Builders of machine-tool loaders want a ready two-axis gantry module, one axis along the machine and one vertical, that lifts blanks in and finished parts out. They buy single modules from dealers and add their own frame, servo motors, gripper and cabinet, so every connection must be a common size. A dealer's customer also expects to replace worn parts from stock.

The module works indoors above the machine, in oil mist. The builder fences the area and supplies 24 V DC. The maker is a small gantry builder with its own machining shop. Its longest machine table takes 2,440 mm, and nobody there welds aluminium.

| Need | Target or limit |
|---|---|
| Volume | 200 a year |
| Works cost | about USD 3,000, without motors |
| Load, with gripper | 30 kg |
| Usable travel, outside the stopping distances | at least 1,500 mm along, 500 mm vertical |
| Speed | at least 1.5 m/s along, 0.75 m/s vertical |
| Acceleration, both axes | 5 m/s² |
| Lost motion at the tool, each axis | at most 0.3 mm |
| Travel along before the guides wear out | 10,000 km |
| Mass, for the builder's hoist | at most 140 kg |
| Height above the frame, any position | at most 1,450 mm |
| Frame | flat top 200 mm wide, supports the full length, M8 screws from below |
| Gripper | 300 mm square, passes in front of the frame; M8 on a 200 mm square, two 6 mm dowels |
| Gripper services | eight-pole M12 lead, 8 mm air hose |
| Motor along | 4 N m, 3,000 rpm, shaft 19, pilot 95, M8 on a 130 circle |
| Vertical motor, with brake | 3.18 N m, 3,000 rpm, shaft 19, pilot 70, M6 on a 90 circle |
| Vertical motor removed | the loaded axis can be locked mechanically |
| Lubrication | every point reached from outside |

## Design

## What moves, and how hard

The ram weighs about 29 kg, so Z lifts 59 kg with its load. With the carriage and both motors, X moves 114 kg. I allow 60 N of drag on each axis.

- X: 114 × 5 + 60 = 630 N.
- Z: 59 × (9.81 + 5) + 60 = about 940 N.

A 300 mm gripper must pass the frame, so the ram's axis stands at least 150 mm ahead of it. I take 177 mm, which is 277 mm from the beam's middle. The overhang puts 210 N m on the X rails: 160 from these 59 kg at 277 mm, the rest from the box round the ram.

## Driving two metres at 1.5 m/s

| Choice | Option | Result |
|---|---|---|
| X drive | ball screw, root 22, 2.2 m free | safe from whirling only up to about 690 rpm; at 25 mm lead that is 0.29 m/s |
| | toothed belt | cheap, but gives under load, more the farther the carriage is from the motor |
| | **rack and pinion** | stiffness does not depend on position |
| Z drive | screw with motor on the ram's head | head reaches 1,266 mm; about 240 mm of motor and coupling passes 1,450 |
| | belt | a broken belt drops the load |
| | **rack on the ram, gearbox on the carriage** | motor stays low |
| Beam | steel tube 200 x 80 x 6 | 62 kg; takes the module past 140 kg |
| | **aluminium extrusion** | 23 kg |
| Carriage box | casting | needs a pattern, then the same milled faces |
| | **screwed and dowelled plates** | no pattern, no welding |

Both axes use a module 2 helical pinion with 25 teeth, 166.67 mm a turn, so one pinion serves both. The racks are catalogue lengths of 2,000 and 1,000 mm. That suits the cost aim and lets a dealer stock them.

## Ratios that fit the builder's motors

| | X, 5:1 | Z, 10:1 |
|---|---|---|
| Speed at 3,000 rpm | 1.67 m/s | 0.83 m/s |
| Thrust at rated torque, 95% efficiency | 716 N | 1,140 N |
| Thrust needed | 630 N | 940 N |

At 4:1, X would give only 573 N; at 7:1 it would reach only 1.19 m/s. On Z, 7:1 would give 797 N.

The pinion overhangs the gearbox. At three times rated torque the Z tooth load across the shaft is 3,420 / cos 21.1° = 3,670 N. Its centre is 99 mm from the rear bearing and the bearings are 20 mm apart, so the front one sees 3,670 × 99 / 20 = 18 kN, and about 19 kN with the helix's end thrust. Taper rollers with a 54 kN static rating carry it.

Each gearbox sits on a 12 mm plate that slides in a recess. A push screw sets the mesh. Teeth thinned by 0.05 mm on each partner give 0.10 mm of play; 15 arc minutes in the gearbox adds 0.12 mm at the pitch radius.

## Rails under an overhung ram

The beam is 2,440 mm long, all that the table takes. Its two size 20 rails are 140 mm apart. Six blocks carry the saddle, and the four under the floor plate take the ram. At rest, the worst sees 210 / (2 × 0.14) + 114 × 9.81 / 4 = 1,030 N. With a load factor of 1.5 for acceleration and a 10.3 kN rating, life is (10.3 / 1.545)³ × 50 = 14,800 km.

At full reach the tool face is 1,035 mm below the box's middle. With the load's centre there, accelerating along X gives 30 × 5 × 1.035 + 29 × 5 × 0.405 = 214 N m. Over the 210 mm between the outer blocks that is 1,020 N. Rails on the ram's left and right take it as direct pressure, and a front rail takes fore-and-aft loads the same way. Three rails over-constrain the ram, so the six side blocks sit on selected shims of 0.4 to 0.6 mm.

The ram is a hollow 90 mm square, 1,230 mm long. Its inside takes the end of the Z drag chain, the tool lead and the air hose.

## Stopping before the rubber

The buffers are for creeping at 0.25 m/s. Limit sensors trip earlier, and their flags cover them all the way into the buffers.

| Direction | Room | Needed, estimated |
|---|---|---|
| X, peak torque | 120 mm | 106 mm |
| Z down, brake alone after a 50 ms free fall | 140 mm | 133 mm |
| Z up, 5 m/s² | 80 mm | 0.833² / 10 = 69 mm, 78 mm with reaction time |

Buffer to buffer, the strokes are 1,930 and 781 mm. This leaves 1,690 and 561 mm to use.

The gearbox does not lock. With the motor off, an M16 x 90 screw through the rear plate enters one of four holes in the ram. Its lever to the ram's wall is 57.5 mm: 579 N × 57.5 / 244 mm³ = 136 MPa, which grade 8.8 carries.

Without the motor's brake, the ram drops to its buffers: 579 N pull it down against 60 N of drag. So every module ships with its locking screw in the box, and the top plate has an M8 lifting eye, rated for 140 kg. By this eye a hoist can hold the ram, 59 kg with its load, and bring it to a hole when the motor fails between two. The hoist takes the weight first; then the brake is opened or the motor taken off, and only then is the ram moved. Against the closed brake, the hoist would pull 579 + 60 + 3.2 × 10 / 0.0265 = about 1,850 N, and the eye is rated for 1,370 N.

## Pieces and how they are made

| Pieces | Material | Process and what it asks |
|---|---|---|
| Beam, ram | 6063-T6 | extruded, about 490 and 250 m a year; constant section, with stock on the seats, which are routed to size |
| Saddle, box plates, gussets, end, top and tool plates, gearbox plates, blocks | 6061-T6 | milled from plate; edge threads tapped in jigs |
| Buffer pads | 6061-T6 | sawn from flat bar, tapped |
| Chain tray, chain channel | 5052-H32, 2 mm | laser-cut, bent, painted |
| Chain bracket, hanger | S235, 5 and 3 mm | laser-cut, bent once |
| X flag; Z flags | S235 | laser-cut; sawn from square bar |
| Nut strips | S235 | sawn from flat bar, tapped |
| Block shims | stainless 304 | laser-cut |
| End washers | C45 | turned |

Rails, racks, pinions, gearboxes, chains, buffers, sensors, connectors, the lifting eye and screws are bought, so a dealer can stock all that wears.

## Leads, hose and grease

The X chain lies in a tray behind the beam and is 50 mm wide inside, with room for the motor cables. The Z chain stands in a channel on the left gusset and goes down through a window in the ram's top plate. The tool lead ends in an M12 socket above the tool plate. Every opening passes its plug, so leads are bought finished.

Five blocks have nipples within reach. The other ten have 4 mm lines to nipples on the saddle and rear plate.

## Building and servicing it

Rails, blocks and rack go on the beam, then the saddle. On the bench the ram gets its rails and rack, and the box closes round it. The floor plate is screwed on from below before the unit is set on the saddle, which covers some of those screws. The gearboxes enter 6 mm aside, are pushed into mesh and locked. The tray, the beam's wiring and the chains come last. A gearbox comes off the same way, once the ram is pinned or run down.

## Check against the brief

A safe stop of X without power is missed. The shock absorbers that it needs, under the danger at the end, are not in the model that follows, and they hold up its release.

| Target | Verdict |
|---|---|
| 200 a year | not shown: the processes suit it, with no dedicated tools beyond dies and jigs, but the hours for 24 milled or routed pieces, four sets a week, are still to be added up |
| USD 3,000 | not costed; catalogue racks, one pinion size, screwed plates and open rails serve it; suppliers' prices and those hours are needed before release |
| 30 kg, 5 m/s² | not shown: at rated torque, with the load centred at the tool face, 716 N for 630 and 1,140 N for 940 leave room for 5.1 and 3.0 kg cm² of rotor and gearbox; more draws on the motors' peak torque, so builders must give their motors' rotor inertia and peak torque |
| Travel | met as drawn: 1,690 mm for 1,500 and 561 for 500; the X shock absorbers must fit into the surplus |
| Speed | met: 1.67 m/s for 1.5 and 0.83 for 0.75 |
| Lost motion 0.3 mm | to be tested; 0.22 mm calculated from mesh and gearbox; play in the keys, and guide play magnified by the ram's reach, have yet to be added |
| 10,000 km | to be tested; X rails calculate to 14,800 km, pinions and chains are unproven |
| 140 kg | met by estimate: 110 kg specified, about 122 kg when the pieces are added up |
| Height 1,450 mm | met: about 1,310 mm at the chain's crown, ram fully up |
| Frame, motor and gripper faces | met: M8 slots under the beam; pilots 95 and 70, M8 on 130 and M6 on 90; M8 on a 200 mm square, two 6 mm dowels; a 300 mm gripper clears the frame by 27 mm |
| Lead and hose | lead met; the way is open for an 8 mm hose, which the builder lays |
| Locking | met at four heights only, with the screw supplied; from between them, a hoist brings the ram to a hole |
| Lubrication | met: all 15 blocks through nipples, the racks in the open |

Weak spots that stay open:

- Upward stopping has only 2 mm to spare and downward 7, so the Z flags must trip earlier, out of the 61 mm of surplus travel. It also needs a test with each builder's drive.
- Rails and racks are open. Block wipers cope with mist, not with falling chips. Where builders expect chips, covers must be added.
- The Z motor passes only 7 mm above the X chain. If the filled chain bows up that far, its bracket must be lower.
- If the motor's brake fails in service, the unpinned ram falls, and its buffers are only for creeping. Nobody may go under it until it is pinned or run down. It needs a second brake, acting on the ram itself, whose force and place are still to be worked out.

One danger that I do not accept:

- Without power, nothing brakes X, and the carriage can reach its buffers at full speed. Each end needs shock absorbers for 114 × 1.67² / 2 = 159 J plus the energy of the motor's spinning rotor, and an end plate that bears them; their length comes out of the 190 mm of travel to spare. Still to be worked out are the largest rotor that a builder may fit, the absorbers' stroke and force, and what the end plate, its screws and the lowered ram can bear. Even a 50 mm stroke means 1.67² / 0.1 = 28 m/s² on average, over five times the acceleration in the sums above.

design.py (build123d, millimetres) builds the pieces and their assembly, and ends with product, the parts list, where each made piece names the folder of its shop programs. Its other words: bodies: what moves as one, the first standing still; joins: how the copies of a body hold; joints: a tree, each at 0 in the pose drawn; flexible: thin and springy; stops: copies that meet at the end of a range; loops: pins that close a linkage; couples: gears, screws, belts and cables; cables: drawn only; order: each copy with the way it comes from, and how far; show: about six seconds of the product at work; stands: false if it is held, hung or bolted down; mounted: what a wall, door or bench holds; part_of: the larger machine; carries: the load of its use; yearly: how many are made in a year; spec: the ratings, loads, sizes and flows of such a product; drives: what moves each axis; tools: tool points with their payload; unit: two parts of one bought reducer or screw; tolerances: datums, sizes and fits that matter, by piece. Part 1 of 3:

FILE: design.py
"""XZ rack and pinion gantry module, as it is sold: with gearboxes and drag chains, without motors."""

import math
from functools import cache

from build123d import *


# ---- Screws and holes. All screws get medium thread locker and the torque for aluminium: M5 4.4, M6 6.8, M8 15 N m.
PITCH = {3: 0.5, 4: 0.7, 5: 0.8, 6: 1, 8: 1.25, 10: 1.5, 12: 1, 16: 2, 20: 1.5}  # M12 and M20 are the fine threads of sensors and sockets
TAP_DRILL = {3: 2.5, 4: 3.3, 5: 4.2, 6: 5, 8: 6.8, 12: 11, 16: 14, 20: 18.5}
CLEARANCE = {3: 3.4, 4: 4.5, 5: 5.5, 6: 6.6, 8: 9, 10: 11, 16: 17}
COUNTERBORE = {5: 9.5, 6: 11, 8: 14}
SINK = {5: 8.5, 6: 7, 8: 8.5}  # depth of the counterbores
CAP_HEAD = {5: (8.5, 4), 6: (10, 5), 8: (13, 6)}  # ISO 4762: head, key
BUTTON_HEAD = {4: (7.6, 2.5), 5: (9.5, 3), 10: (17.5, 6)}  # ISO 7380: head, key
SUNK_HEAD = {3: (6.72, 2), 5: (11.2, 3)}  # ISO 10642: head, key
RUN_OUT = 3  # pitches of drilled hole under a blind thread
DOWEL, DOWEL_IN, DOWEL_SPARE = 6, 10, 1.5  # ISO 8735; how far it enters the second piece; room under it
DOWEL_PIN, DOWEL_SEAT = 6.01, 5.99  # m6, pressed into a blind N7 hole; the piece that it locates is reamed H7
DOWEL_PULL = (4, 6)  # its pulling thread, and how deep
LEAD_IN = 0.5

# ---- Profile rails, low series, size 20
RAIL_W, RAIL_H, RAIL_WAIST, RAIL_PITCH = 20, 15.5, 15, 60
GUIDE_H, GUIDE_W, GUIDE_L, GUIDE_STEEL, GUIDE_GAP = 28, 42, 69, 48, 6
GUIDE_HOLES, GUIDE_THREAD = 32, 7
SHIM_T, SHIM_CORNER, SHIM_SEAT_W = 0.5, 1, 46  # the side blocks' shims are picked from 0.4 to 0.6 until the ram runs free
STRIP_W, STRIP_T, SLOT_LIP = 12, 5, 4  # nut strips and their T-slots
SLOT_MOUTH, SLOT_W, SLOT_DEPTH = 5.6, 12.6, 10

# ---- Greasing: a block that no gun reaches has a line to a nipple outside
NIPPLE_Z, NIPPLE_IN, GREASE_THREAD, GREASE_PITCH, GREASE_BORE = 22, 5, 6, 0.75, 2
NIPPLE_FLATS, NIPPLE_NECK, NIPPLE_BEAD, NIPPLE_HEAD = 7, 4.6, 6.5, 3.5  # the head of DIN 71412
X_NIPPLE_OUT, X_NIPPLE_DIP = 5, 10  # beyond the saddle's left end they turn into the trough, so many degrees down
X_NIPPLE, TOP_NIPPLE, LINE_NIPPLE = dict(lean=90, neck=18), dict(reach=2.5, lean=30, neck=6.5), dict(reach=3, lean=0, neck=8)
LINE_D, FITTING, FITTING_L, ELBOW_H = 4, 8, 14, 4.5
X_LINE_PORTS = [(-141, 16), (-141, 38), (157, -30), (157, 30)]  # in the saddle: beside the gearbox for the middle blocks, and right of the box for the right ones
Z_LINE_X, Z_LINE_PORTS = 64, (-98, -78, -58)  # down each side of the rear plate

# ---- Rubber buffers
BUFFER_D, BUFFER_TIP, BUFFER_H, BUFFER_SEAT = 24, 19, 15, 4
FOOT_BUFFER_D, FOOT_BUFFER_SHOULDER, FOOT_BUFFER_TIP, FOOT_BUFFER_H = 26, (22, 14), 12, 24  # the rounded ones at the ram's foot; diameter and height where the dome begins
BUFFER_HOLE, BUFFER_BORE = 5.3, 10

# ---- Helical rack and pinion
MODULE, TEETH, LEAD, PRESSURE_ANGLE = 2, 25, 500 / 3, 20
BACKLASH = 0.05  # taken off the teeth of each partner
TOOTH_PITCH, PITCH_R = LEAD / TEETH, LEAD / math.tau
HELIX = math.acos(MODULE * TEETH / 2 / PITCH_R)
FLANK = math.atan(math.tan(math.radians(PRESSURE_ANGLE)) / math.cos(HELIX))
RACK, RACK_HOLE_AT, RACK_STEP, RACK_END = 24, 9, 125, 0.4  # the catalogue section; screws from its back, and apart; each end is cut short, so that lengths butt in pitch
RACK_LINE = RACK - MODULE
MESH = RACK_LINE + PITCH_R  # from the rack's back to the pinion's axis
X_RACK_L, X_RACK_SCREWS, Z_RACK_L, Z_RACK_SCREWS = 2000, 16, 1000, 8  # catalogue lengths
X_RACK_START = -1160
PINION_FACE, PINION_L, PINION_HUB, PINION_FILLET = 26, 61, 42, 1
PINION_RECESS_D, PINION_RECESS, PINION_CLEAR = 34, 10, 1  # its face stands clear of the rack's seat
END_WASHER_D, END_WASHER_T = 32, 4
KEY_W, KEY_H, KEY_L, KEY_SUNK, KEYWAY_TO = 8, 7, 40, 4, 15.8  # DIN 6885 A

# ---- Planetary gearboxes; heights from the output flange's face
X_RATIO, Z_RATIO = 5, 10
SHAFT_D, SHAFT_L, SHAFT_SHOULDER, SHAFT_NECK, SHAFT_THREAD = 25, 50, 20, 35, 22
PILOT_D, PILOT_L = 110, 5  # the 115 frame's standard face
FLANGE, FLANGE_T, FLANGE_PCD = 115, 14, 130
GEARBOX_D, RING_FROM, RING_TO, RING_PITCH_D = 108, 40, 84, 90
ADAPTER, ADAPTER_FROM, ADAPTER_TO, ADAPTER_CORNER = 118, 112, 151, 6
SPIGOT_D, SPIGOT_L = 90, 1.5  # centres the motor adapter
X_MOTOR = dict(pilot=95, pcd=130, screw=8, torque=4000)  # the builder's servo: 110 flange, 1.2 kW, rated N mm
Z_MOTOR = dict(pilot=70, pcd=90, screw=6, torque=3180)  # 80 flange, 1 kW, with brake; it passes at least 7 above the X chain
MOTOR_SHAFT = 19
CLAMP_D, CLAMP_AT, CLAMP_L, CLAMP_SCREW_X, PLUG_D = 48, 122, 16, -16, 14
PLANET_FROM, PLANET_L, PLANET_PIN = 56, 20, 12
# The overhung pinion puts 18 kN on the front bearing at peak torque; its static rating is 54 kN.
OUTPUT_BEARING, OUTPUT_BEARINGS_AT = (35, 62, 18), (2, 22)  # taper rollers 32007, back to back
CUP_W, CUP_BORES, CONE_D = 14, (51, 59), 46
INPUT_BEARING, INPUT_BEARING_AT = (30, 55, 13), 88  # 6006
TIE_SCREW_R, TIE_SCREW_Z, TIE_THREAD = 49, 130, 15
TIE_SCREWS = [(x * TIE_SCREW_R, y * TIE_SCREW_R) for x, y in ((1, 0), (0, 1), (-1, 0), (0, -1))]
SEAL_T, SEAL_PRESS = 2, 0.2
MOUNT_W, MOUNT_L, MOUNT_T, MOUNT_HOLE = 120, 180, 12, 11  # gearbox plate; wide holes let it shift to set the mesh
MOUNT_SUNK, MOUNT_PLAY, WASHER_T = 3, 0.2, 1.6
MOUNT_SCREWS = [(x, y) for y in (-78, 78) for x in (-35, 35)]
FLANGE_SCREWS = [(x * FLANGE_PCD / 8**0.5, y * FLANGE_PCD / 8**0.5) for y in (-1, 1) for x in (-1, 1)]
PINION_WAY, PINION_SHIFT = 64, 6  # the slot that a pinion enters by, beside its rack
PUSH_L, PUSH_W, PUSH_H, PUSH_GAP = 36, 12, 14, 3  # mesh push block
PUSH_SCREWS = [(-12, 0), (12, 0)]

# ---- Beam; heights from its underside
BEAM_L = 2440
BEAM_W, BEAM_H, BEAM_WALL, BEAM_Z = 200, 80, 6, 275
RAIL_SPAN, RAIL_SEAT, RAIL_SHOULDER, SEAT_STOCK = 140, 60, 1.5, 0.5
RAIL_SEATS = [(4 - RAIL_SPAN / 2, RAIL_W + 8), (RAIL_SPAN / 2, RAIL_W + 10)]  # middle, width; the master rail's seat keeps a shoulder
LEDGE, LEDGE_EDGE, TROUGH_FLOOR, TROUGH_SIDE = 30, 33, 18, 54
FOOT_SLOT_Y = 60  # slots 8 for hammer nuts, which enter from below and turn
X_RAIL_L, X_RAIL_SCREWS = 2430, 41
X_RAIL_HOLES = [RAIL_PITCH * (k - (X_RAIL_SCREWS - 1) / 2) for k in range(X_RAIL_SCREWS)]
END_H, END_T = 110, 12
END_SCREWS = [(y, z) for z in (9, 50) for y in (-87, 87)]
CLAMP_GROOVE = (9, 14, 5)  # from, to, depth
X_BUFFER_Y = 55

# ---- Ram; heights from the tool face
RAM_X, RAM_Y = 46, -277
RAM, RAM_L, RAM_WALL, RAM_CORNER, RAM_GROOVE = 90, 1230, 6, 20, 14
SHOULDER, SHOULDER_FROM, SHOULDER_RUN_OUT, RAM_STOCK = 2.5, 80, 10, 1  # each rail and the rack lie against a shoulder, which ends short of the stop blocks
Z_RACK_X = SHOULDER - RAM / 2
RAM_RELIEF, RAM_RELIEF_TO = 1.5, 35  # the rear face stands back where the pinion passes
RAM_SPARE = (32, 1085)  # a tapped hole in the right face
RAM_DOWELS = [(-40, -26), (40, 26)]  # locate the tool plate
TOOL, TOOL_T, TOOL_GRID, TOOL_DOWEL_AT = 240, 15, 100, 80
TOOL_HOLES = [(x * TOOL_GRID, y * TOOL_GRID) for y in (-1, 0, 1) for x in (-1, 0, 1) if x or y]
TOOL_DOWELS = [(-TOOL_DOWEL_AT, -TOOL_DOWEL_AT), (TOOL_DOWEL_AT, TOOL_DOWEL_AT)]  # locate the gripper
RAM_TOP = TOOL_T + RAM_L
RAM_END_SCREWS = [(x, y) for y in (-36, 36) for x in (-36, 36)]
Z_RAIL_Z, Z_RAIL_L, Z_RAIL_SCREWS, Z_RACK_Z = 99, 1085, 18, 160
Z_RAIL_HOLES = [40 + RAIL_PITCH * k for k in range(Z_RAIL_SCREWS)]
STOP_T, STOP_H, STOP_SINK = 40, 55, 11.5
STOP_SCREWS = [(-25, 31), (25, 31)]  # along the block, from its plate
STOP_FEET = [(-14, STOP_T / 2), (14, STOP_T / 2)]  # along the block, from the ram
STOP_BUFFERS = [(-32, 27), (32, 27)]
TOP_L, TOP_T = RAM + 2 * STOP_T, 12
EYE_AT, EYE_THREAD, EYE_COLLAR, EYE_D, EYE_BORE = (75, 0), 13, (20, 6), 36, 20  # DIN 580 M8, clear of the chain; a washer keeps its thread off the stop block
TOOL_FEET = [p for u, v in STOP_FEET for w in (RAM / 2 + v, -RAM / 2 - v) for p in ((w, u), (u, w))]
TOP_FEET = TOOL_FEET[::2]

# ---- Carriage; x from the ram's axis
SADDLE_X0, SADDLE_X1, SADDLE_W, SADDLE_T = -292, 188, 215, 15
SADDLE_Z = BEAM_Z + RAIL_SEAT + GUIDE_H
# Two pairs of blocks under the floor plate share the ram's 210 N m: 1030 N on the worst, or 15000 km at a load factor of 1.5.
X_GUIDES, X_DRIVE_X = (-250, -80, 80), -217
SADDLE_SPARE = [(157, y) for y in (-75, 0, 75)]
FLOOR_W, FLOOR_Y0, FLOOR_Y1, FLOOR_T = 250, -91, 383, 20  # y from the ram's axis, as for all plates of the box
FLOOR_Z, FLOOR_SINK = SADDLE_Z + SADDLE_T, 13
DECK_SCREWS = [(x, y) for x in (-112.5, 112.5) for y in (-50, 15, 80)]  # floor plate to saddle; y from the beam's middle
DECK_DOWELS = [(0, -80), (0, 80)]
BOX_H, WALL_T, GUSSET_T, REAR_T = 280, 15, 12, 20  # heights in the box are from its middle
BOX_MID = FLOOR_Z + FLOOR_T + BOX_H / 2
BOX_IN = RAM / 2 + GUIDE_H
BOX_OUT = BOX_IN + WALL_T
BOX_W = 2 * (BOX_OUT + GUSSET_T)
WALL_MID, GUSSET_MID = BOX_IN + WALL_T / 2, BOX_OUT + GUSSET_T / 2
Z_GUIDES = (-105, 0, 105)
PAD_W, PAD_L, PAD_T, PAD_SCREWS = 20, 36, 12, (-9, 9)  # lengths of flat bar widen the inner plates' top edges under the head's buffers
PAD_Y, PAD_Z = (SHIM_SEAT_W + PAD_W) / 2, (BOX_H - PAD_L) / 2
WALL_SCREWS_Z, WALL_DOWELS_Z, GUSSET_EDGE_Z = (-114, -38, 38, 114), (-56, 56), (-107, -36, 36, 107)
GUSSET_TOP, GUSSET_REAR, GUSSET_HEEL = 198, 325, 115
GUSSET_WINDOW, GUSSET_WINDOW_D, WINDOW_CHAMFER = (173, 0), 120, 1
GUSSET_SCREWS = [(y, z) for y in (-52, 52) for z in (-100, 0, 100)]
GUSSET_DOWELS = [(90, 12), (90, 82)]
GUSSET_FEET, GUSSET_FOOT_DOWEL = (-40, 40, 120, 200, 290), 80
CROSS_FEET = (-60, 60)  # screws under the front and rear plates
Z_DRIVE_X, Z_DRIVE_Z = Z_RACK_X + MESH, 45  # the Z gearbox lies between the gussets
PINION_OUT = SHAFT_SHOULDER + PINION_L  # from a gearbox's flange to its pinion's face
Z_FLANGE_Y = RAM / 2 + PINION_CLEAR + PINION_OUT
REAR_Y = Z_FLANGE_Y - MOUNT_T + MOUNT_SUNK - REAR_T
RAM_WAY = [(0, 12.5, 96, 121), (0, 0, 128, 30), (0, -32, 30, 64)]  # the floor's opening: x, y, width, depth
RAM_WAY_R = 6
FLOOR_FEET = [(s * GUSSET_MID, y) for s in (-1, 1) for y in GUSSET_FEET] + [(x, y) for y in (-WALL_MID, REAR_Y + REAR_T / 2) for x in CROSS_FEET]
FLOOR_DOWELS = [(s * GUSSET_MID, GUSSET_FOOT_DOWEL) for s in (-1, 1)]
X_PUSH_Y, Z_PUSH_X = MOUNT_L / 2 + PUSH_GAP + PUSH_W / 2, Z_DRIVE_X + MOUNT_W / 2 + PUSH_GAP + PUSH_W / 2
LOCK_AT, LOCK_SCREW, LOCK_STOPS = (-6, -70), 16, (-350, -190, 0, 190)  # a fully threaded ISO 4017 M16 x 90, 8.8, through the rear plate pins the ram at these travels; it ships in the module's box

# ---- Strokes, buffer to buffer
X_RANGE = (BUFFER_H - BEAM_L / 2 - RAM_X - SADDLE_X0, BEAM_L / 2 - BUFFER_H - RAM_X - SADDLE_X1)
Z_RANGE = (BOX_MID + BOX_H / 2 - (RAM_TOP - STOP_H - BUFFER_H), FLOOR_Z - (TOOL_T + STOP_H + FOOT_BUFFER_H))

# ---- Drag chains: pitch, outer height, outer and inner width, bend radius, links, pivot cap, an end link's length, comb teeth from the middle.
# Their way: distance between the ends, length that is guided, lean of the fixed run, and the headings across the loop and of the moving run, with slack and drawn taut.
X_CHAIN = dict(pitch=67, high=52, wide=70, inner=50, radius=75, links=33, cap=19, end=50, teeth=(-18, -6, 6, 18),
               span=197, guided=0, lean=0, slack=(88, 182), taut=(25, 153))  # its last links, behind the gussets, serve the left end of the stroke
Z_CHAIN = dict(pitch=44, high=36, wide=46, inner=30, radius=48, links=25, cap=12, end=80, teeth=(-6, 6),
               span=155, guided=352, lean=2, slack=(108, 180), taut=(104, 153))
CHAIN_PLAY, CHAIN_BAR, CHAIN_PIN, CHAIN_BEND = 0.3, 4, 6, 55  # the stops between links are left out
X_END_SCREWS, Z_ANCHOR_SCREWS, Z_END_SCREWS = ([(chain["end"] - back, s * y) for back in (26, 8) for s in (-1, 1)] for chain, y in ((X_CHAIN, 13), (Z_CHAIN, 18), (Z_CHAIN, 9)))  # from the end pivot
COMB_T, COMB_W, COMB_L, COMB_HEAD = 3, 5, 12, 2  # each cable is tied to a tooth at both ends of its chain
TIE_W, TIE_T, TIE_HEAD = 3.6, 1.2, 4.6
X_LANES, Z_LANE = X_CHAIN["teeth"][::3], Z_CHAIN["teeth"][1]  # the other teeth are for the builder's cables and hose
SHEET, HANGER_T, BRACKET_T = 2, 3, 5  # each is bent at a radius of its thickness
TRAY_L, TRAY_X1, TRAY_Z = 2000, BEAM_L / 2 + END_T, 4  # the shelf behind the beam
TRAY_X0 = TRAY_X1 - TRAY_L
TRAY_W, TRAY_BACK, TRAY_LIP, TRAY_SCREW_Z, TRAY_STEP = 92, 54, 24, 46, 240
TRAY_SCREWS = [TRAY_X0 + 40 + TRAY_STEP * k for k in range(9)]
TRAY_HOLE = 6  # wide for M5, as the row is two metres long
X_CHAIN_Y, X_CHAIN_FIXED, X_CHAIN_MOVING = 151, 1118, 131
X_CHAIN_Z = BEAM_Z + TRAY_Z + SHEET + X_CHAIN["high"] / 2
BRACKET_X, BRACKET_W, BRACKET_FLANGE = X_CHAIN_MOVING + 36, 42, 74  # an angle on the saddle's rear edge tows the X chain
BRACKET_Y, BRACKET_Z = SADDLE_W / 2, X_CHAIN_Z + X_CHAIN["span"] - X_CHAIN["high"] / 2 - BRACKET_T
BRACKET_LEG, BRACKET_SCREWS, BRACKET_SCREW_Z, BRACKET_THREAD = BRACKET_Z - SADDLE_Z + 3, (-10, 10), SADDLE_T / 2, 14
Z_CHAIN_X, Z_CHAIN_Y, Z_CHAIN_FIXED, Z_CHAIN_MOVING = -146, 4, 612, 1219
# The Z chain runs down through a window in the top plate to a hanger inside the ram. At the top of the stroke its bend lies in the window
HANGER_X, HANGER_W, HANGER_FLANGE = Z_CHAIN_X + Z_CHAIN["span"] + Z_CHAIN["high"] / 2, 34, 28
HANGER_LEG, HANGER_SCREWS = RAM_TOP + TOP_T - Z_CHAIN_MOVING + Z_CHAIN["end"], [(-9, 19), (9, 19)]
WINDOW_X0, WINDOW_X1, WINDOW_W, WINDOW_R = -56, HANGER_X + 7, Z_CHAIN["wide"] + 3, 6
CHANNEL_Y, CHANNEL_Z, CHANNEL_L, CHANNEL_W, CHANNEL_FEET_W, CHANNEL_FOOT = 9, 528, 405, 67, 108, (8, 112)
CHANNEL_DEEP = -Z_CHAIN_X + Z_CHAIN["high"] / 2 + SHEET - BOX_W / 2
CHANNEL_SCREWS = [(CHANNEL_Y + y, z) for y in (-46, 46) for z in (16, 84)]  # in the left gusset

SENSOR_L, SENSOR_W, SENSOR_T, SENSOR_SCREWS = 30, 14, 6, (9, 19)  # the X sensors, from the sensing spot; the flag passes at half their range
SENSOR_NOSE = 7
# A limit trips this far before the buffers, and its flag covers it all the way into them. From full speed, X stops within it at peak torque;
# Z stops downward on its brake alone, falling freely until that has closed, and upward at its rated deceleration.
X_OVERRUN, Z_OVERRUN = 120, (140, 80)
X_FLAG_L, X_FLAG_H, X_FLAG_T, Z_FLAG_L, Z_FLAG_W, Z_FLAG_T, FLAG_SCREWS = 140, 42, 3, 160, 10, 10, (-40, 40)
X_SENSOR_Z, X_HOME = 68, 50
X_LIMITS = [RAM_X + end + s * (X_OVERRUN - X_FLAG_L / 2) for end, s in zip(X_RANGE, (1, -1))]
X_SENSORS = (X_LIMITS[0], X_LIMITS[0] + X_HOME, X_LIMITS[1])  # limit, home, limit
BARREL_D, BARREL_L, BARREL_GAP = 12, 70, 2  # the Z sensors screw through the rear plate from behind, which sets their gap
Z_TRACKS = [(41, RAM / 2), (14, RAM / 2 - RAM_RELIEF)]  # x and seat of each flag, so that neither passes the other's sensors
Z_SENSORS = [(*Z_TRACKS[0], -58), (*Z_TRACKS[1], -124), (*Z_TRACKS[1], -100)]  # lower limit, home, upper limit
Z_FLAGS = [(x, y, BOX_MID + z - end + s * (Z_FLAG_L / 2 - overrun)) for (x, y, z), end, overrun, s in zip(Z_SENSORS[::2], Z_RANGE, Z_OVERRUN, (1, -1))]
SOCKET_HOLE, SOCKET_NECK = 16.2, 7  # M12 A-coded panel connector
TRAY_SOCKETS = [(1214, X_CHAIN_Y + lane) for lane in X_LANES]
OUTLET, OUTLET_Z, OUTLET_THREAD, HOSE_HOLE = 20, 38, 12, 12  # the tool socket faces the rear, above the tool plate; the builder's air hose leaves the ram over it
CONNECTOR, CONNECTOR_D, CONNECTOR_L, CONNECTOR_IN = 12, 15, 40, 8  # moulded M12 cable plugs and sockets
LEAD_PLUG, LEAD_PLUG_D, LEAD_PLUG_L, LEAD_PLUG_IN, ANGLED_H = 8, 10, 26, 6, 12  # moulded M8 plugs, straight and angled
HUB_L, HUB_W, HUB_H, HUB_TRUNK_Z, HUB_SEAT, HUB_PORTS, HUB_SCREWS = 80, 24, 22, 13, 3, (-20, 0, 20), (-34, 34)  # sensor boxes
HUB_AT, X_HUB_X = (38, 210), -1040  # on the floor plate, and on the beam's back
COUPLING_AT = (-74, 292)  # where the tool leads of the two chains meet, on the floor plate
CABLE_D, LEAD_D = 5, 2.8
CLIP_T, CLIP_REACH = 1.2, 8.5  # a clip's screw stands so far from what it holds
CLIPS, GUSSET_CLIP = [(70, 345), (70, 371)], (85, -34)
LEAD_CLIPS, LEAD_CLIP_D = [x + TRAY_STEP / 2 for x in TRAY_SCREWS[:-2]], 3  # keep the right limit's lead off the chain
BUNDLE_CLIP_X, BUNDLE_D = -935, 6
INLET_CAP_L, INLET_CAP_IN = 9, 7  # screw caps shut the three inlets until the builder's cables come


# ---- Features that many pieces share; each works at the locations in force

def tapped(m, depth=None, drilled=None):
    """A metric thread, right through or so deep over its tap drill."""
    Hole(m / 2, depth)
    if depth:
        Hole(TAP_DRILL[m] / 2, drilled or depth + RUN_OUT * PITCH[m])


def counterbored(m, depth=None):
    CounterBoreHole(CLEARANCE[m] / 2, COUNTERBORE[m] / 2, depth or SINK[m])


def dowel_hole(blind=False):
    if blind:
        Hole(DOWEL_SEAT / 2, DOWEL_IN + DOWEL_SPARE)
    else:
        Hole(DOWEL / 2)


def clip_screw(d):
    """From the middle of what a clip holds to its screw."""
    return d / 2 + CLIP_REACH


def on(plane, points):
    """Places on a plane, with z out of it."""
    return [plane.location * Location((*p, 0)[:3]) for p in points]


def top(z):
    return Plane.XY.offset(z)


def under(points):
    """Places on a plate's underside, looking down."""
    return [Location((x, y, 0), (180, 0, 0)) for x, y in points]


def edge(points, way):
    """Places on a piece's edge, looking that way."""
    return [Plane(p, z_dir=way).location for p in points]


def guide_screws(centres):
    half = GUIDE_HOLES / 2
    return [(x + u, y + v) for x, y in centres for u in (-half, half) for v in (-half, half)]


def both_sides(half):
    """A whole outline from its half at x > 0."""
    return half + [(-x, y) for x, y in reversed(half)]


def t_slot(mouth, wide, lip, deep):
    """Corners of a T-slot: across it, and into the face."""
    return [(-mouth / 2, 0), (-mouth / 2, lip), (-wide / 2, lip), (-wide / 2, deep), (wide / 2, deep), (wide / 2, lip), (mouth / 2, lip), (mouth / 2, 0)]


def folded(points, t):
    """The section of a sheet whose middle runs through these corners (y, z)."""
    with BuildSketch(Plane.YZ) as section:
        with BuildLine():
            FilletPolyline(*points, radius=1.5 * t)
        trace(line_width=t)
    return section.sketch


BASE = (Align.CENTER, Align.CENTER, Align.MIN)
RAIL_SLOT = t_slot(SLOT_MOUTH, SLOT_W, SLOT_LIP, SLOT_DEPTH)


# ---- Beam

def beam_section():
    """Outline and cells of the extrusion (y, z), with stock on its seats."""
    side, wall, land = BEAM_W / 2, BEAM_W / 2 - BEAM_WALL, RAIL_SEAT + RAIL_SHOULDER
    low, high, deep = CLAMP_GROOVE
    back, ledge = MESH - SEAT_STOCK, LEDGE + SEAT_STOCK
    half = [(FOOT_SLOT_Y + u, v) for u, v in t_slot(8.2, 16.5, 4, 11)]
    half += [(side, 0), (side, low), (side - deep, low), (side - deep, high), (side, high)]
    half += [p for z in (23, 54) for p in ((side, z - 0.8), (side - 0.6, z), (side, z + 0.8))]
    half += [(side, BEAM_H - 3), (side - 3, BEAM_H), (wall, BEAM_H), (wall, RAIL_SEAT - 2), (84, RAIL_SEAT - 2), (84, land)]
    half += [(RAIL_SPAN / 2 - u, RAIL_SEAT - v if v else land) for u, v in RAIL_SLOT]
    half += [(57, land), (57, RAIL_SEAT - 2), (TROUGH_SIDE, RAIL_SEAT - 2), (TROUGH_SIDE, LEDGE + 4), (back, LEDGE + 4), (back, ledge), (LEDGE_EDGE, ledge), (LEDGE_EDGE, TROUGH_FLOOR)]
    tower = [(46, 14), (71, 14), (71, 3.5), (81, 3.5), (81, 13), (85, 17), (96.5, 17), (96.5, 45), (84, 45), (82, 47), (57, 47), (57, 31), (54, 31), (46, 23)]
    floor = [(1.5, 3), (49, 3), (49, 11), (45, 11), (43, 13), (43, 15), (1.5, 15)]
    return both_sides(half), [[(s * y, z) for y, z in cell][::s] for cell in (tower, floor) for s in (1, -1)]


def rack_holes(length, count):
    """Along a rack: its screws and its two dowels."""
    screws = [length / 2 + RACK_STEP * (k - (count - 1) / 2) for k in range(count)]
    return screws, [screws[0] + RACK_STEP / 2, screws[-1] - RACK_STEP / 2]


X_RACK_HOLE_Y = RACK_HOLE_AT - MESH
BEAM_RACK_SCREWS, BEAM_RACK_DOWELS = ([(X_RACK_START + x, X_RACK_HOLE_Y, LEDGE) for x in row] for row in rack_holes(X_RACK_L, X_RACK_SCREWS))
BEAM_TRAY_HOLES = [(x, BEAM_W / 2, TRAY_Z + TRAY_SCREW_Z) for x in TRAY_SCREWS]
BEAM_CLIP_HOLES = [(x, BEAM_W / 2, TRAY_Z + TRAY_SCREW_Z) for x in [*LEAD_CLIPS, BUNDLE_CLIP_X, *[X_HUB_X + u for u in HUB_SCREWS]]]
BEAM_SENSOR_HOLES = [(x - u, BEAM_W / 2, X_SENSOR_Z) for x in X_SENSORS for u in SENSOR_SCREWS]
RACK_THREAD, END_THREAD, TRAY_THREAD, LEDGE_THREAD, LEDGE_DRILLED, WALL_THROUGH = 15, 18, 10, 17.5, 22, BEAM_WALL + 1


def make_beam():
    outline, cells = beam_section()
    with BuildPart() as beam:
        with BuildSketch(Plane.YZ):
            Polygon(*outline, align=None)
            for cell in cells:
                Polygon(*cell, align=None, mode=Mode.SUBTRACT)
        extrude(amount=BEAM_L / 2, both=True)
        for y, wide in RAIL_SEATS:
            with Locations((0, y, RAIL_SEAT)):
                Box(BEAM_L, wide, RAIL_SHOULDER, align=BASE, mode=Mode.SUBTRACT)
        with Locations((0, RACK / 2 - MESH, LEDGE)):  # the rack's seat
            Box(BEAM_L, RACK, RACK, align=BASE, mode=Mode.SUBTRACT)
        with Locations(*BEAM_RACK_SCREWS):
            tapped(6, LEDGE_THREAD, LEDGE_DRILLED)
        with Locations(*BEAM_RACK_DOWELS):
            dowel_hole(blind=True)
        with Locations(*edge(BEAM_TRAY_HOLES, (0, 1, 0))):
            tapped(5, TRAY_THREAD)
        with Locations(*edge(BEAM_CLIP_HOLES, (0, 1, 0))):
            tapped(4, TRAY_THREAD)
        with Locations(*edge(BEAM_SENSOR_HOLES, (0, 1, 0))):
            tapped(3, WALL_THROUGH)
        for s in (-1, 1):
            with Locations(*edge([(s * BEAM_L / 2, y, z) for y, z in END_SCREWS], (s, 0, 0))):
                tapped(6, END_THREAD)
    return beam.part


END_BUFFERS = [(s * X_BUFFER_Y, RAIL_SEAT + GUIDE_H + SADDLE_T / 2) for s in (-1, 1)]
END_NOTCHES = [(s * BEAM_W / 2, sum(CLAMP_GROOVE[:2]) / 2) for s in (-1, 1)]
END_NOTCH_D = CLAMP_GROOVE[1] - CLAMP_GROOVE[0]


def make_end_plate():
    with BuildPart() as plate:
        Box(BEAM_W, END_H, END_T, align=(Align.CENTER, Align.MIN, Align.MIN))
        with Locations(*on(top(END_T), END_SCREWS)):
            counterbored(6)
        with Locations(*on(top(END_T), END_BUFFERS)):
            tapped(5)
        with BuildSketch():  # the beam's clamp grooves run out through it
            with Locations(*END_NOTCHES):
                SlotOverall(2 * CLAMP_GROOVE[2], END_NOTCH_D)
        extrude(amount=END_T, mode=Mode.SUBTRACT)
    return plate.part


def nut_strip(x0, length, holes):
    with BuildPart() as strip:
        with Locations((x0 + length / 2, 0, 0)):
            Box(length, STRIP_W, STRIP_T, align=BASE)
        with Locations(*[(x, 0, STRIP_T) for x in holes]):
            tapped(5)
    return strip.part


def make_x_nut_strip():
    return nut_strip(-X_RAIL_L / 2, X_RAIL_L, X_RAIL_HOLES)


def make_z_nut_strip():
    return nut_strip(0, Z_RAIL_L, Z_RAIL_HOLES)


# ---- Bought: racks and their matching pinions

def rack(length, screws):
    """Right-hand teeth on top, a gap in the middle of each end; its screws enter from -y."""
    root, skew = RACK_LINE - 1.25 * MODULE, RACK * math.tan(HELIX)
    gap = [(TOOTH_PITCH / 4 + BACKLASH / 2 + (z - RACK_LINE) * math.tan(FLANK), z) for z in (root, RACK + 0.2)]
    holes, dowels = rack_holes(length, screws)
    with BuildPart() as bar:
        with Locations((length / 2, 0, 0)):
            Box(length - 2 * RACK_END, RACK, RACK, align=BASE)
        with BuildSketch(Plane.XZ.offset(RACK / 2)):
            with Locations(*[(k * TOOTH_PITCH - skew / 2, 0) for k in range(-1, round(length / TOOTH_PITCH) + 2)]):
                Polygon(*both_sides(gap), align=None)
        extrude(amount=math.hypot(RACK, skew), dir=(skew, RACK, 0), mode=Mode.SUBTRACT)
        with Locations(*edge([(x, -RACK / 2, RACK_HOLE_AT) for x in holes], (0, -1, 0))):
            counterbored(6)
        with Locations(*edge([(x, -RACK / 2, RACK_HOLE_AT) for x in dowels], (0, -1, 0))):
            dowel_hole()
    return bar.part


def make_x_rack():
    return rack(X_RACK_L, X_RACK_SCREWS)


def make_z_rack():
    return rack(Z_RACK_L, Z_RACK_SCREWS)


def pinion_section():
    """The involute teeth, one of them on +x."""
    base, root, tip = PITCH_R * math.cos(FLANK), PITCH_R - 1.25 * MODULE, PITCH_R + MODULE

    def flank(r, side, turn):
        lean = math.acos(min(1, base / r))
        half = (TOOTH_PITCH / 2 - BACKLASH) / 2 / PITCH_R + math.tan(FLANK) - FLANK - math.tan(lean) + lean
        return r * math.cos(turn + side * half), r * math.sin(turn + side * half)

    radii, step = [root] + [base + (tip - base) * k / 4 for k in range(1, 5)], math.tau / TEETH
    with BuildSketch() as section:
        with BuildLine():
            for turn in (k * step for k in range(TEETH)):
                Spline(*[flank(r, -1, turn) for r in radii])
                RadiusArc(flank(tip, -1, turn), flank(tip, 1, turn), -tip)
                Spline(*[flank(r, 1, turn) for r in reversed(radii)])
                RadiusArc(flank(root, 1, turn), flank(root, -1, turn + step), -root)
        make_face()
    return section.face()


def twist(height):
    """Degrees by which the left-hand teeth fall back over this height."""
    return math.degrees(height * math.tan(HELIX) / PITCH_R)


def make_pinion():
    with BuildPart() as pinion:
        add(Solid.extrude_linear_with_rotation(pinion_section(), (0, 0, 0), (0, 0, PINION_FACE), -twist(PINION_FACE)))
        with Locations((0, 0, PINION_FACE)):
            Cylinder(PINION_HUB / 2, PINION_L - PINION_FACE, align=BASE)
        fillet(pinion.edges(Select.LAST).filter_by(GeomType.CIRCLE).sort_by(Axis.Z)[0], PINION_FILLET)
        Cylinder(PINION_RECESS_D / 2, PINION_RECESS, align=BASE, mode=Mode.SUBTRACT)
        Cylinder(SHAFT_D / 2, PINION_L, align=BASE, mode=Mode.SUBTRACT)  # H7
        chamfer(pinion.edges().group_by(Axis.Z)[-1], LEAD_IN)
        Box(KEYWAY_TO, KEY_W, PINION_L, align=(Align.MIN, Align.CENTER, Align.MIN), mode=Mode.SUBTRACT)
    return pinion.part


def make_end_washer():
    with BuildPart() as washer:
        Cylinder(END_WASHER_D / 2, END_WASHER_T, align=BASE)
        chamfer(washer.edges().group_by(Axis.Z)[-1], LEAD_IN)
        Hole(CLEARANCE[10] / 2)
    return washer.part


def make_gearbox_plate():
    with BuildPart() as plate:
        Box(MOUNT_W, MOUNT_L, MOUNT_T, align=BASE)
        Hole(PILOT_D / 2)  # H7, for the gearbox's pilot
        chamfer(plate.edges().filter_by(GeomType.CIRCLE).group_by(Axis.Z)[-1], LEAD_IN)
        with Locations(*on(top(MOUNT_T), FLANGE_SCREWS)):
            tapped(8)
        with Locations(*on(top(MOUNT_T), MOUNT_SCREWS)):
            Hole(MOUNT_HOLE / 2)
    return plate.part


def make_push_block():
    with BuildPart() as block:
        Box(PUSH_L, PUSH_W, PUSH_H, align=BASE)
        with Locations(*on(top(PUSH_H), PUSH_SCREWS)):
            Hole(CLEARANCE[5] / 2)
        with Locations(*edge([(0, PUSH_W / 2, PUSH_H / 2)], (0, 1, 0))):
            tapped(6)
    return block.part


# ---- Carriage

SADDLE_GUIDE_SCREWS = guide_screws([(x, s * RAIL_SPAN / 2) for x in X_GUIDES for s in (-1, 1)])
SADDLE_MOUNT_HOLES = [(X_DRIVE_X + x, y) for x, y in MOUNT_SCREWS]
SADDLE_PUSH_HOLES = [(X_DRIVE_X + x, X_PUSH_Y) for x, _ in PUSH_SCREWS]
SADDLE_FLAG_HOLES = [(x, SADDLE_W / 2, SADDLE_T / 2) for x in FLAG_SCREWS]
SADDLE_BRACKET_HOLES = [(BRACKET_X + x, BRACKET_Y, BRACKET_SCREW_Z) for x in BRACKET_SCREWS]
FLAG_THREAD = 8


def make_saddle():
    with BuildPart() as saddle:
        with Locations(((SADDLE_X0 + SADDLE_X1) / 2, 0, 0)):
            Box(SADDLE_X1 - SADDLE_X0, SADDLE_W, SADDLE_T, align=BASE)
        with Locations((X_DRIVE_X, 0, SADDLE_T - MOUNT_SUNK)):  # guides the gearbox plate
            Box(MOUNT_W + MOUNT_PLAY, SADDLE_W, MOUNT_SUNK, align=BASE, mode=Mode.SUBTRACT)
        with BuildSketch():
            with Locations((X_DRIVE_X, PINION_SHIFT / 2)):
                SlotCenterToCenter(PINION_SHIFT, PINION_WAY, rotation=90)
        extrude(amount=SADDLE_T, mode=Mode.SUBTRACT)
        with Locations(*on(top(SADDLE_T), SADDLE_GUIDE_SCREWS)):
            counterbored(5)
        with Locations(*on(top(SADDLE_T), DECK_SCREWS + SADDLE_MOUNT_HOLES)):
            tapped(8)
        with Locations(*on(top(SADDLE_T), SADDLE_PUSH_HOLES + SADDLE_SPARE)):
            tapped(5)
        with Locations(*on(top(SADDLE_T), X_LINE_PORTS)):
            tapped(GREASE_THREAD)
        with Locations(*on(top(SADDLE_T), DECK_DOWELS)):
            dowel_hole(blind=True)
        with Locations(*edge(SADDLE_FLAG_HOLES, (0, 1, 0))):
            tapped(4, FLAG_THREAD)
        with Locations(*edge(SADDLE_BRACKET_HOLES, (0, 1, 0))):
            tapped(5, BRACKET_THREAD)
    return saddle.part


FLOOR_DECK_SCREWS, FLOOR_DECK_DOWELS = ([(x, y - RAM_Y) for x, y in row] for row in (DECK_SCREWS, DECK_DOWELS))
HUB_HOLES = [(HUB_AT[0], HUB_AT[1] + y) for y in HUB_SCREWS]
COUPLING_CLIP = (COUPLING_AT[0], COUPLING_AT[1] + CONNECTOR_L / 2)
CLIP_HOLES = [(x, y - clip_screw(CABLE_D)) for x, y in CLIPS] + [(COUPLING_CLIP[0] + clip_screw(CONNECTOR_D), COUPLING_CLIP[1])]
WIRING_THREAD = 10


def make_floor_plate():
    with BuildPart() as floor:
        with BuildSketch():
            with Locations((0, (FLOOR_Y0 + FLOOR_Y1) / 2)):
                Rectangle(FLOOR_W, FLOOR_Y1 - FLOOR_Y0)
            for x, y, wide, deep in RAM_WAY:  # for the ram, its rails, the rack and the flags
                with Locations((x, y)):
                    RectangleRounded(wide, deep, RAM_WAY_R, mode=Mode.SUBTRACT)
        extrude(amount=FLOOR_T)
        with Locations(*on(top(FLOOR_T), FLOOR_DECK_SCREWS)):
            counterbored(8)
        with Locations(*under(FLOOR_FEET)):
            counterbored(6, FLOOR_SINK)
        with Locations(*on(top(FLOOR_T), FLOOR_DECK_DOWELS + FLOOR_DOWELS)):
            dowel_hole()
        with Locations(*on(top(FLOOR_T), HUB_HOLES + CLIP_HOLES)):
            tapped(4, WIRING_THREAD)
    return floor.part


Z_GUIDE_SCREWS = guide_screws([(0, z) for z in Z_GUIDES])
WALL_SCREWS = [(s * WALL_MID, z) for s in (-1, 1) for z in WALL_SCREWS_Z]
WALL_DOWELS = [(s * WALL_MID, z) for s in (-1, 1) for z in WALL_DOWELS_Z]
GUSSET_EDGE_SCREWS = [(s * GUSSET_MID, z) for s in (-1, 1) for z in GUSSET_EDGE_Z]
FOOT_THREAD, WALL_THREAD, GUSSET_THREAD = 15, 20, 12


def cross_feet(thickness):
    return [(x, -BOX_H / 2, thickness / 2) for x in CROSS_FEET]


def make_front_plate():
    with BuildPart() as plate:
        Box(BOX_W, BOX_H, WALL_T, align=BASE)
        with Locations(*on(top(WALL_T), Z_GUIDE_SCREWS + GUSSET_EDGE_SCREWS)):
            counterbored(5)
        with Locations(*on(top(WALL_T), WALL_SCREWS)):
            counterbored(8)
        with Locations(*on(top(WALL_T), WALL_DOWELS)):
            dowel_hole()
        with Locations(*edge(cross_feet(WALL_T), (0, -1, 0))):
            tapped(6, FOOT_THREAD)
    return plate.part


INNER_DOWELS = [(y, s * z) for y, z in GUSSET_DOWELS for s in (-1, 1)]  # both sides' pairs are drawn on each plate
INNER_PAD_SCREWS = [(y, z + u) for y in (-PAD_Y, PAD_Y) for z in (-PAD_Z, PAD_Z) for u in PAD_SCREWS]  # at both ends, as either may be the top


def make_inner_plate():
    """Carries a side rail's blocks; it is turned over for the left side."""
    with BuildPart() as plate:
        with Locations(((REAR_Y - BOX_IN) / 2, 0, 0)):
            Box(REAR_Y + BOX_IN, BOX_H, WALL_T, align=BASE)
        Box(SHIM_SEAT_W, BOX_H, SHIM_T, align=BASE, mode=Mode.SUBTRACT)
        with Locations(*on(top(WALL_T), Z_GUIDE_SCREWS + INNER_PAD_SCREWS)):
            counterbored(5)
        with Locations(*on(top(WALL_T), GUSSET_SCREWS)):
            tapped(8)
        with Locations(*on(top(WALL_T), INNER_DOWELS)):
            dowel_hole(blind=True)
        for x, way in ((-BOX_IN, -1), (REAR_Y, 1)):
            with Locations(*edge([(x, z, WALL_T / 2) for z in WALL_SCREWS_Z], (way, 0, 0))):
                tapped(8, WALL_THREAD)
        with Locations(*edge([(-BOX_IN, z, WALL_T / 2) for z in WALL_DOWELS_Z], (-1, 0, 0))):
            dowel_hole(blind=True)
    return plate.part


def make_buffer_pad():
    with BuildPart() as pad:
        Box(PAD_L, PAD_W, PAD_T, align=BASE)
        with Locations(*[(x, 0, PAD_T) for x in PAD_SCREWS]):
            tapped(5)
    return pad.part


def make_block_shim():
    with BuildPart() as shim:
        with BuildSketch():
            RectangleRounded(GUIDE_STEEL, GUIDE_W, SHIM_CORNER)
            with Locations(*guide_screws([(0, 0)])):
                Circle(CLEARANCE[5] / 2, mode=Mode.SUBTRACT)
        extrude(amount=SHIM_T)
    return shim.part


REAR_MOUNT_HOLES = [(x - Z_DRIVE_X, Z_DRIVE_Z + z) for x, z in MOUNT_SCREWS]
REAR_PUSH_HOLES = [(-Z_PUSH_X, z) for z, _ in PUSH_SCREWS]
REAR_LINE_HOLES = [(-s * Z_LINE_X, z) for s in (1, -1) for z in Z_LINE_PORTS]  # right, then left
REAR_LOCK_HOLES = [(-LOCK_AT[0], LOCK_AT[1])]
REAR_SENSOR_HOLES = [(-x, z) for x, _, z in Z_SENSORS]
REAR_PINION_WAY = (-Z_DRIVE_X - PINION_SHIFT / 2, Z_DRIVE_Z)


def make_rear_plate():
    """Seen from behind."""
    with BuildPart() as plate:
        Box(2 * BOX_OUT, BOX_H, REAR_T, align=BASE)
        with Locations((0, Z_DRIVE_Z, REAR_T - MOUNT_SUNK)):  # guides the gearbox plate
            Box(2 * BOX_OUT, MOUNT_L + MOUNT_PLAY, MOUNT_SUNK, align=BASE, mode=Mode.SUBTRACT)
        with BuildSketch():
            with Locations(REAR_PINION_WAY):
                SlotCenterToCenter(PINION_SHIFT, PINION_WAY)
        extrude(amount=REAR_T, mode=Mode.SUBTRACT)
        with Locations(*on(top(REAR_T), WALL_SCREWS)):
            Hole(CLEARANCE[8] / 2)
        with Locations(*on(top(REAR_T), REAR_MOUNT_HOLES)):
            tapped(8)
        with Locations(*on(top(REAR_T), REAR_PUSH_HOLES)):
            tapped(5)
        with Locations(*on(top(REAR_T), REAR_SENSOR_HOLES)):
            tapped(BARREL_D)
        with Locations(*on(top(REAR_T), REAR_LINE_HOLES)):
            tapped(GREASE_THREAD)
        with Locations(*on(top(REAR_T), REAR_LOCK_HOLES)):
            tapped(LOCK_SCREW)
        with Locations(*edge(cross_feet(REAR_T), (0, -1, 0))):
            tapped(6, FOOT_THREAD)
    return plate.part


GUSSET_OUTLINE = [(-BOX_IN, -BOX_H / 2), (GUSSET_REAR, -BOX_H / 2), (GUSSET_REAR, GUSSET_HEEL - BOX_H / 2), (GUSSET_TOP, BOX_H / 2), (-BOX_IN, BOX_H / 2)]
GUSSET_CLIP_HOLES = [(GUSSET_CLIP[0], GUSSET_CLIP[1] + clip_screw(CABLE_D))]


def make_right_gusset():
    with BuildPart() as gusset:
        with BuildSketch():
            Polygon(*GUSSET_OUTLINE, align=None)
            with Locations(GUSSET_WINDOW):
                Circle(GUSSET_WINDOW_D / 2, mode=Mode.SUBTRACT)
        extrude(amount=GUSSET_T)
        chamfer(gusset.edges().filter_by(GeomType.CIRCLE), WINDOW_CHAMFER)
        with Locations(*on(top(GUSSET_T), GUSSET_SCREWS)):
            counterbored(8)
        with Locations(*on(top(GUSSET_T), GUSSET_DOWELS)):
            dowel_hole()
        with Locations(*edge([(-BOX_IN, z, GUSSET_T / 2) for z in GUSSET_EDGE_Z], (-1, 0, 0))):
            tapped(5, GUSSET_THREAD)
        with Locations(*edge([(y, -BOX_H / 2, GUSSET_T / 2) for y in GUSSET_FEET], (0, -1, 0))):
            tapped(6, FOOT_THREAD)
        with Locations(*edge([(GUSSET_FOOT_DOWEL, -BOX_H / 2, GUSSET_T / 2)], (0, -1, 0))):
            dowel_hole(blind=True)
    return gusset.part


def make_left_gusset():
    right = make_right_gusset()
    with BuildPart() as gusset:
        add(right)
        with Locations(*on(top(GUSSET_T), CHANNEL_SCREWS)):
            tapped(5)
        with Locations(*on(top(GUSSET_T), GUSSET_CLIP_HOLES)):
            tapped(4)
        mirror(about=Plane.YZ, mode=Mode.REPLACE)
    return gusset.part


# ---- Ram

def ram_section():
    """Outline and cell of the extrusion, with stock on its seats and shoulders."""
    face, seat, rib, wall, boss = RAM / 2, RAM / 2 + RAM_STOCK, RAM / 2 + SHOULDER, RAM / 2 - RAM_WALL, RAM / 2 - SLOT_DEPTH - 3
    flank, back, corner = RAIL_W / 2, face - RAM_RELIEF, wall - RAM_CORNER
    side = [(face, 1 - face), (face, -RAM_GROOVE - 1), (face - 1, -RAM_GROOVE), (seat, 1 + RAM_STOCK - RAM_GROOVE)]
    side += [(face - v if v else seat, u) for u, v in RAIL_SLOT]
    side += [(seat, flank - RAM_STOCK), (rib, flank - RAM_STOCK), (rib, flank + SHOULDER), (face, flank + SHOULDER), (face - 1, RAM_GROOVE), (face, RAM_GROOVE + 1), (face, face - 1)]
    rear = [(face - 1, face), (RAM_RELIEF_TO + RAM_RELIEF, face), (RAM_RELIEF_TO, back), (Z_RACK_X + RACK_LINE - 2 * MODULE, back), (Z_RACK_X + RACK_LINE - 2 * MODULE, seat)]
    rear += [(Z_RACK_X + RAM_STOCK, seat), (Z_RACK_X + RAM_STOCK, rib), (-face, rib)]
    cell = [(wall, -corner), (wall, -9.5), (boss, -9.5), (boss, 9.5), (wall, 9.5), (wall, corner)]
    cell_rear = [(corner, back - RAM_WALL), (-corner, back - RAM_WALL)]
    return ([(y, -x) for x, y in side] + side + rear + [(-x, y) for x, y in reversed(side[:-1])],
            [[(y, -x) for x, y in cell] + cell + cell_rear + [(-x, y) for x, y in reversed(cell)]])


RAM_FACES = {"front": (0, -1, 0), "right": (1, 0, 0), "left": (-1, 0, 0), "rear": (0, 1, 0)}

RAM_RACK_SCREWS, RAM_RACK_DOWELS = ([(Z_RACK_X + RACK_HOLE_AT, RAM / 2, Z_RACK_Z - TOOL_T + z) for z in row] for row in rack_holes(Z_RACK_L, Z_RACK_SCREWS))
RAM_FLAG_HOLES = [(x, y, z - TOOL_T + u) for x, y, z in Z_FLAGS for u in FLAG_SCREWS]
RAM_LOCK_HOLES = [(LOCK_AT[0], RAM / 2 - RAM_RELIEF, BOX_MID + LOCK_AT[1] - TOOL_T - travel) for travel in LOCK_STOPS]
RAM_WALL_HOLES = {"lock screw": (CLEARANCE[LOCK_SCREW], RAM_LOCK_HOLES), "tool lead": (OUTLET, [(0, RAM / 2 - RAM_RELIEF, OUTLET_Z)]), "air hose": (HOSE_HOLE, [(0, RAM / 2 - RAM_RELIEF, STOP_H + HOSE_HOLE / 2)])}
RAM_SPARE_HOLES = [(RAM / 2, *RAM_SPARE)]
STOP_THREAD, STOP_DRILLED = 16, 20


def ram_stop_holes(face):
    """The stop blocks' screws in one face: at the foot, and on the sides at the head too."""
    x, y, _ = RAM_FACES[face]
    return [(x * RAM / 2 + y * u, y * RAM / 2 + x * u, z) for u, v in STOP_SCREWS for z in ((v, RAM_L - v) if x else (v,))]


def make_ram():
    outline, cells = ram_section()
    out, beside = (RAM + SHOULDER) / 2, (RAIL_W + SHOULDER) / 2
    with BuildPart() as ram:
        with BuildSketch():
            Polygon(*outline, align=None)
            Polygon(*cells[0], align=None, mode=Mode.SUBTRACT)
            Rectangle(RAM, RAM, mode=Mode.INTERSECT)  # the milled seats
            with Locations((beside, -out), (out, beside), (-out, beside), (Z_RACK_X - SHOULDER / 2, out)):  # and their shoulders
                Rectangle(SHOULDER, SHOULDER)
        extrude(amount=RAM_L)
        with Locations(*[(0, s * out, z) for s in (-1, 1) for z in (0, RAM_L)]):  # room for the stop blocks
            Box(RAM, SHOULDER, 2 * SHOULDER_FROM, mode=Mode.SUBTRACT)
        with BuildSketch(Plane.XZ):
            with Locations(*[(s * RAM, z) for s in (-1, 1) for z in (0, RAM_L)]):
                RectangleRounded(RAM, 2 * SHOULDER_FROM, SHOULDER_RUN_OUT)
        extrude(amount=-RAM_GROOVE, mode=Mode.SUBTRACT)
        for face, way in RAM_FACES.items():
            with Locations(*edge(ram_stop_holes(face), way)):
                tapped(8, STOP_THREAD, STOP_DRILLED)
        with Locations(*edge(RAM_RACK_SCREWS, RAM_FACES["rear"])):
            tapped(6, RACK_THREAD)
        with Locations(*edge(RAM_RACK_DOWELS, RAM_FACES["rear"])):
            dowel_hole(blind=True)
        with Locations(*edge(RAM_FLAG_HOLES, RAM_FACES["rear"])):
            tapped(3, FLAG_THREAD)
        for d, holes in RAM_WALL_HOLES.values():
            with Locations(*edge(holes, RAM_FACES["rear"])):
                Hole(d / 2, RAM_WALL + 1)
        with Locations(*edge(RAM_SPARE_HOLES, RAM_FACES["right"])):
            tapped(5, FLAG_THREAD)
        with Locations(*under(RAM_DOWELS)):
            dowel_hole(blind=True)
        with Locations(*under(RAM_END_SCREWS), *on(top(RAM_L), RAM_END_SCREWS)):
            tapped(6, END_THREAD)
    return ram.part


BUFFER_THREAD = 10


def make_stop_block():
    """Lies on the ram with z = 0 and on its plate with y = 0."""
    with BuildPart() as block:
        Box(RAM, STOP_H, STOP_T, align=(Align.CENTER, Align.MIN, Align.MIN))
        with Locations(*on(top(STOP_T), STOP_SCREWS)):
            counterbored(8, STOP_SINK)
        with Locations(*edge([(x, 0, z) for x, z in STOP_FEET], (0, -1, 0))):
            tapped(8, STOP_THREAD)
        with Locations(*edge([(x, STOP_H, z) for x, z in STOP_BUFFERS], (0, 1, 0))):
            tapped(5, BUFFER_THREAD)
    return block.part


def make_outlet_block():
    """The rear block at the foot: a stop block that takes the tool socket."""
    plain = make_stop_block()
    with BuildPart() as block:
        add(plain)
        with Locations((0, OUTLET_Z, STOP_T)):
            tapped(OUTLET, OUTLET_THREAD, STOP_T)
    return block.part


def make_tool_plate():
    with BuildPart() as plate:
        Box(TOOL, TOOL, TOOL_T, align=BASE)
        with Locations(*under(TOOL_HOLES)):
            Hole(CLEARANCE[8] / 2)
        with Locations(*under(TOOL_FEET)):
            counterbored(8)
        with Locations(*under(RAM_END_SCREWS)):
            counterbored(6)
        with Locations(*under(TOOL_DOWELS)):
            Hole(DOWEL / 2, DOWEL_IN)
        with Locations(*under(RAM_DOWELS)):
            dowel_hole()
    return plate.part


TOP_WINDOW = ((WINDOW_X0 + WINDOW_X1) / 2, Z_CHAIN_Y)
TOP_HANGER_HOLES = [(HANGER_X + y, Z_CHAIN_Y - x) for x, y in HANGER_SCREWS]


def make_top_plate():
    with BuildPart() as plate:
        Box(TOP_L, RAM, TOP_T, align=BASE)
        with Locations(*on(top(TOP_T), TOP_FEET)):
            counterbored(8)
        with Locations(*on(top(TOP_T), RAM_END_SCREWS)):
            counterbored(6)
        with Locations(*on(top(TOP_T), [EYE_AT])):
            tapped(8)
        with Locations(*on(top(TOP_T), TOP_HANGER_HOLES)):
            tapped(5)
        with BuildSketch():
            with Locations(TOP_WINDOW):
                RectangleRounded(WINDOW_X1 - WINDOW_X0, WINDOW_W, WINDOW_R)
        extrude(amount=TOP_T, mode=Mode.SUBTRACT)
    return plate.part


# ---- Sheet metal and flags; each sheet lies on z = 0 and is bent along x

TRAY_SECTION = [(SHEET / 2, TRAY_BACK), (SHEET / 2, SHEET / 2), (TRAY_W - SHEET / 2, SHEET / 2), (TRAY_W - SHEET / 2, TRAY_LIP)]
TRAY_CHAIN_HOLES = [(X_CHAIN_FIXED + x, X_CHAIN_Y - BEAM_W / 2 + y) for x, y in X_END_SCREWS]
TRAY_SOCKET_HOLES = [(x, y - BEAM_W / 2) for x, y in TRAY_SOCKETS]


def make_chain_tray():
    with BuildPart() as tray:
        extrude(folded(TRAY_SECTION, SHEET).moved(Location((TRAY_X0, 0, 0))), amount=TRAY_L, dir=(1, 0, 0))
        with Locations(*edge([(x, SHEET, TRAY_SCREW_Z) for x in TRAY_SCREWS], (0, 1, 0))):
            Hole(TRAY_HOLE / 2, SHEET)
        with Locations(*edge([(x, SHEET, TRAY_SCREW_Z) for x in LEAD_CLIPS], (0, 1, 0))):
            Hole(CLEARANCE[4] / 2, SHEET)
        with Locations(*on(top(SHEET), TRAY_CHAIN_HOLES)):
            Hole(CLEARANCE[4] / 2)
        with Locations(*on(top(SHEET), TRAY_SOCKET_HOLES)):
            Hole(SOCKET_HOLE / 2)
    return tray.part


CHANNEL_SECTION = both_sides([(-CHANNEL_FEET_W / 2, CHANNEL_DEEP - SHEET / 2), (SHEET / 2 - CHANNEL_W / 2, CHANNEL_DEEP - SHEET / 2), (SHEET / 2 - CHANNEL_W / 2, SHEET / 2)])
CHANNEL_FOOT_HOLES = [(BOX_MID + z - CHANNEL_Z, y - CHANNEL_Y) for y, z in CHANNEL_SCREWS]
CHANNEL_CHAIN_HOLES = [(Z_CHAIN_FIXED - CHANNEL_Z - x, CHANNEL_Y - Z_CHAIN_Y + y) for x, y in Z_ANCHOR_SCREWS]


def make_chain_channel():
    with BuildPart() as channel:
        extrude(folded(CHANNEL_SECTION, SHEET), amount=CHANNEL_L, dir=(1, 0, 0))
        for x0, x1 in ((0, CHANNEL_FOOT[0]), (CHANNEL_FOOT[1], CHANNEL_L)):  # feet only where the gusset is
            with Locations(((x0 + x1) / 2, 0, CHANNEL_DEEP - 2 * SHEET)):
                Box(x1 - x0, CHANNEL_FEET_W, 2 * SHEET, align=BASE, mode=Mode.SUBTRACT)
        with Locations(*on(top(CHANNEL_DEEP), CHANNEL_FOOT_HOLES)):
            Hole(CLEARANCE[5] / 2)
        with Locations(*on(top(SHEET), CHANNEL_CHAIN_HOLES)):
            Hole(CLEARANCE[4] / 2)
    return channel.part


BRACKET_SECTION, HANGER_SECTION = ([(t / 2, -leg), (t / 2, t / 2), (flange, t / 2)] for t, leg, flange in ((BRACKET_T, BRACKET_LEG, BRACKET_FLANGE), (HANGER_T, HANGER_LEG, HANGER_FLANGE)))
BRACKET_CHAIN_HOLES = [(X_CHAIN_MOVING - BRACKET_X + x, X_CHAIN_Y - BRACKET_Y + y) for x, y in X_END_SCREWS]
BRACKET_SADDLE_HOLES = [(x, BRACKET_T, SADDLE_Z + BRACKET_SCREW_Z - BRACKET_Z) for x in BRACKET_SCREWS]
HANGER_CHAIN_HOLES = [(y, 0, Z_CHAIN["end"] - HANGER_LEG - x) for x, y in Z_END_SCREWS]


def make_chain_bracket():
    with BuildPart() as bracket:
        extrude(folded(BRACKET_SECTION, BRACKET_T).moved(Location((-BRACKET_W / 2, 0, 0))), amount=BRACKET_W, dir=(1, 0, 0))
        with Locations(*edge(BRACKET_SADDLE_HOLES, (0, 1, 0))):
            CounterSinkHole(CLEARANCE[5] / 2, SUNK_HEAD[5][0] / 2, counter_sink_angle=90)
        with Locations(*on(top(BRACKET_T), BRACKET_CHAIN_HOLES)):
            tapped(4)
    return bracket.part
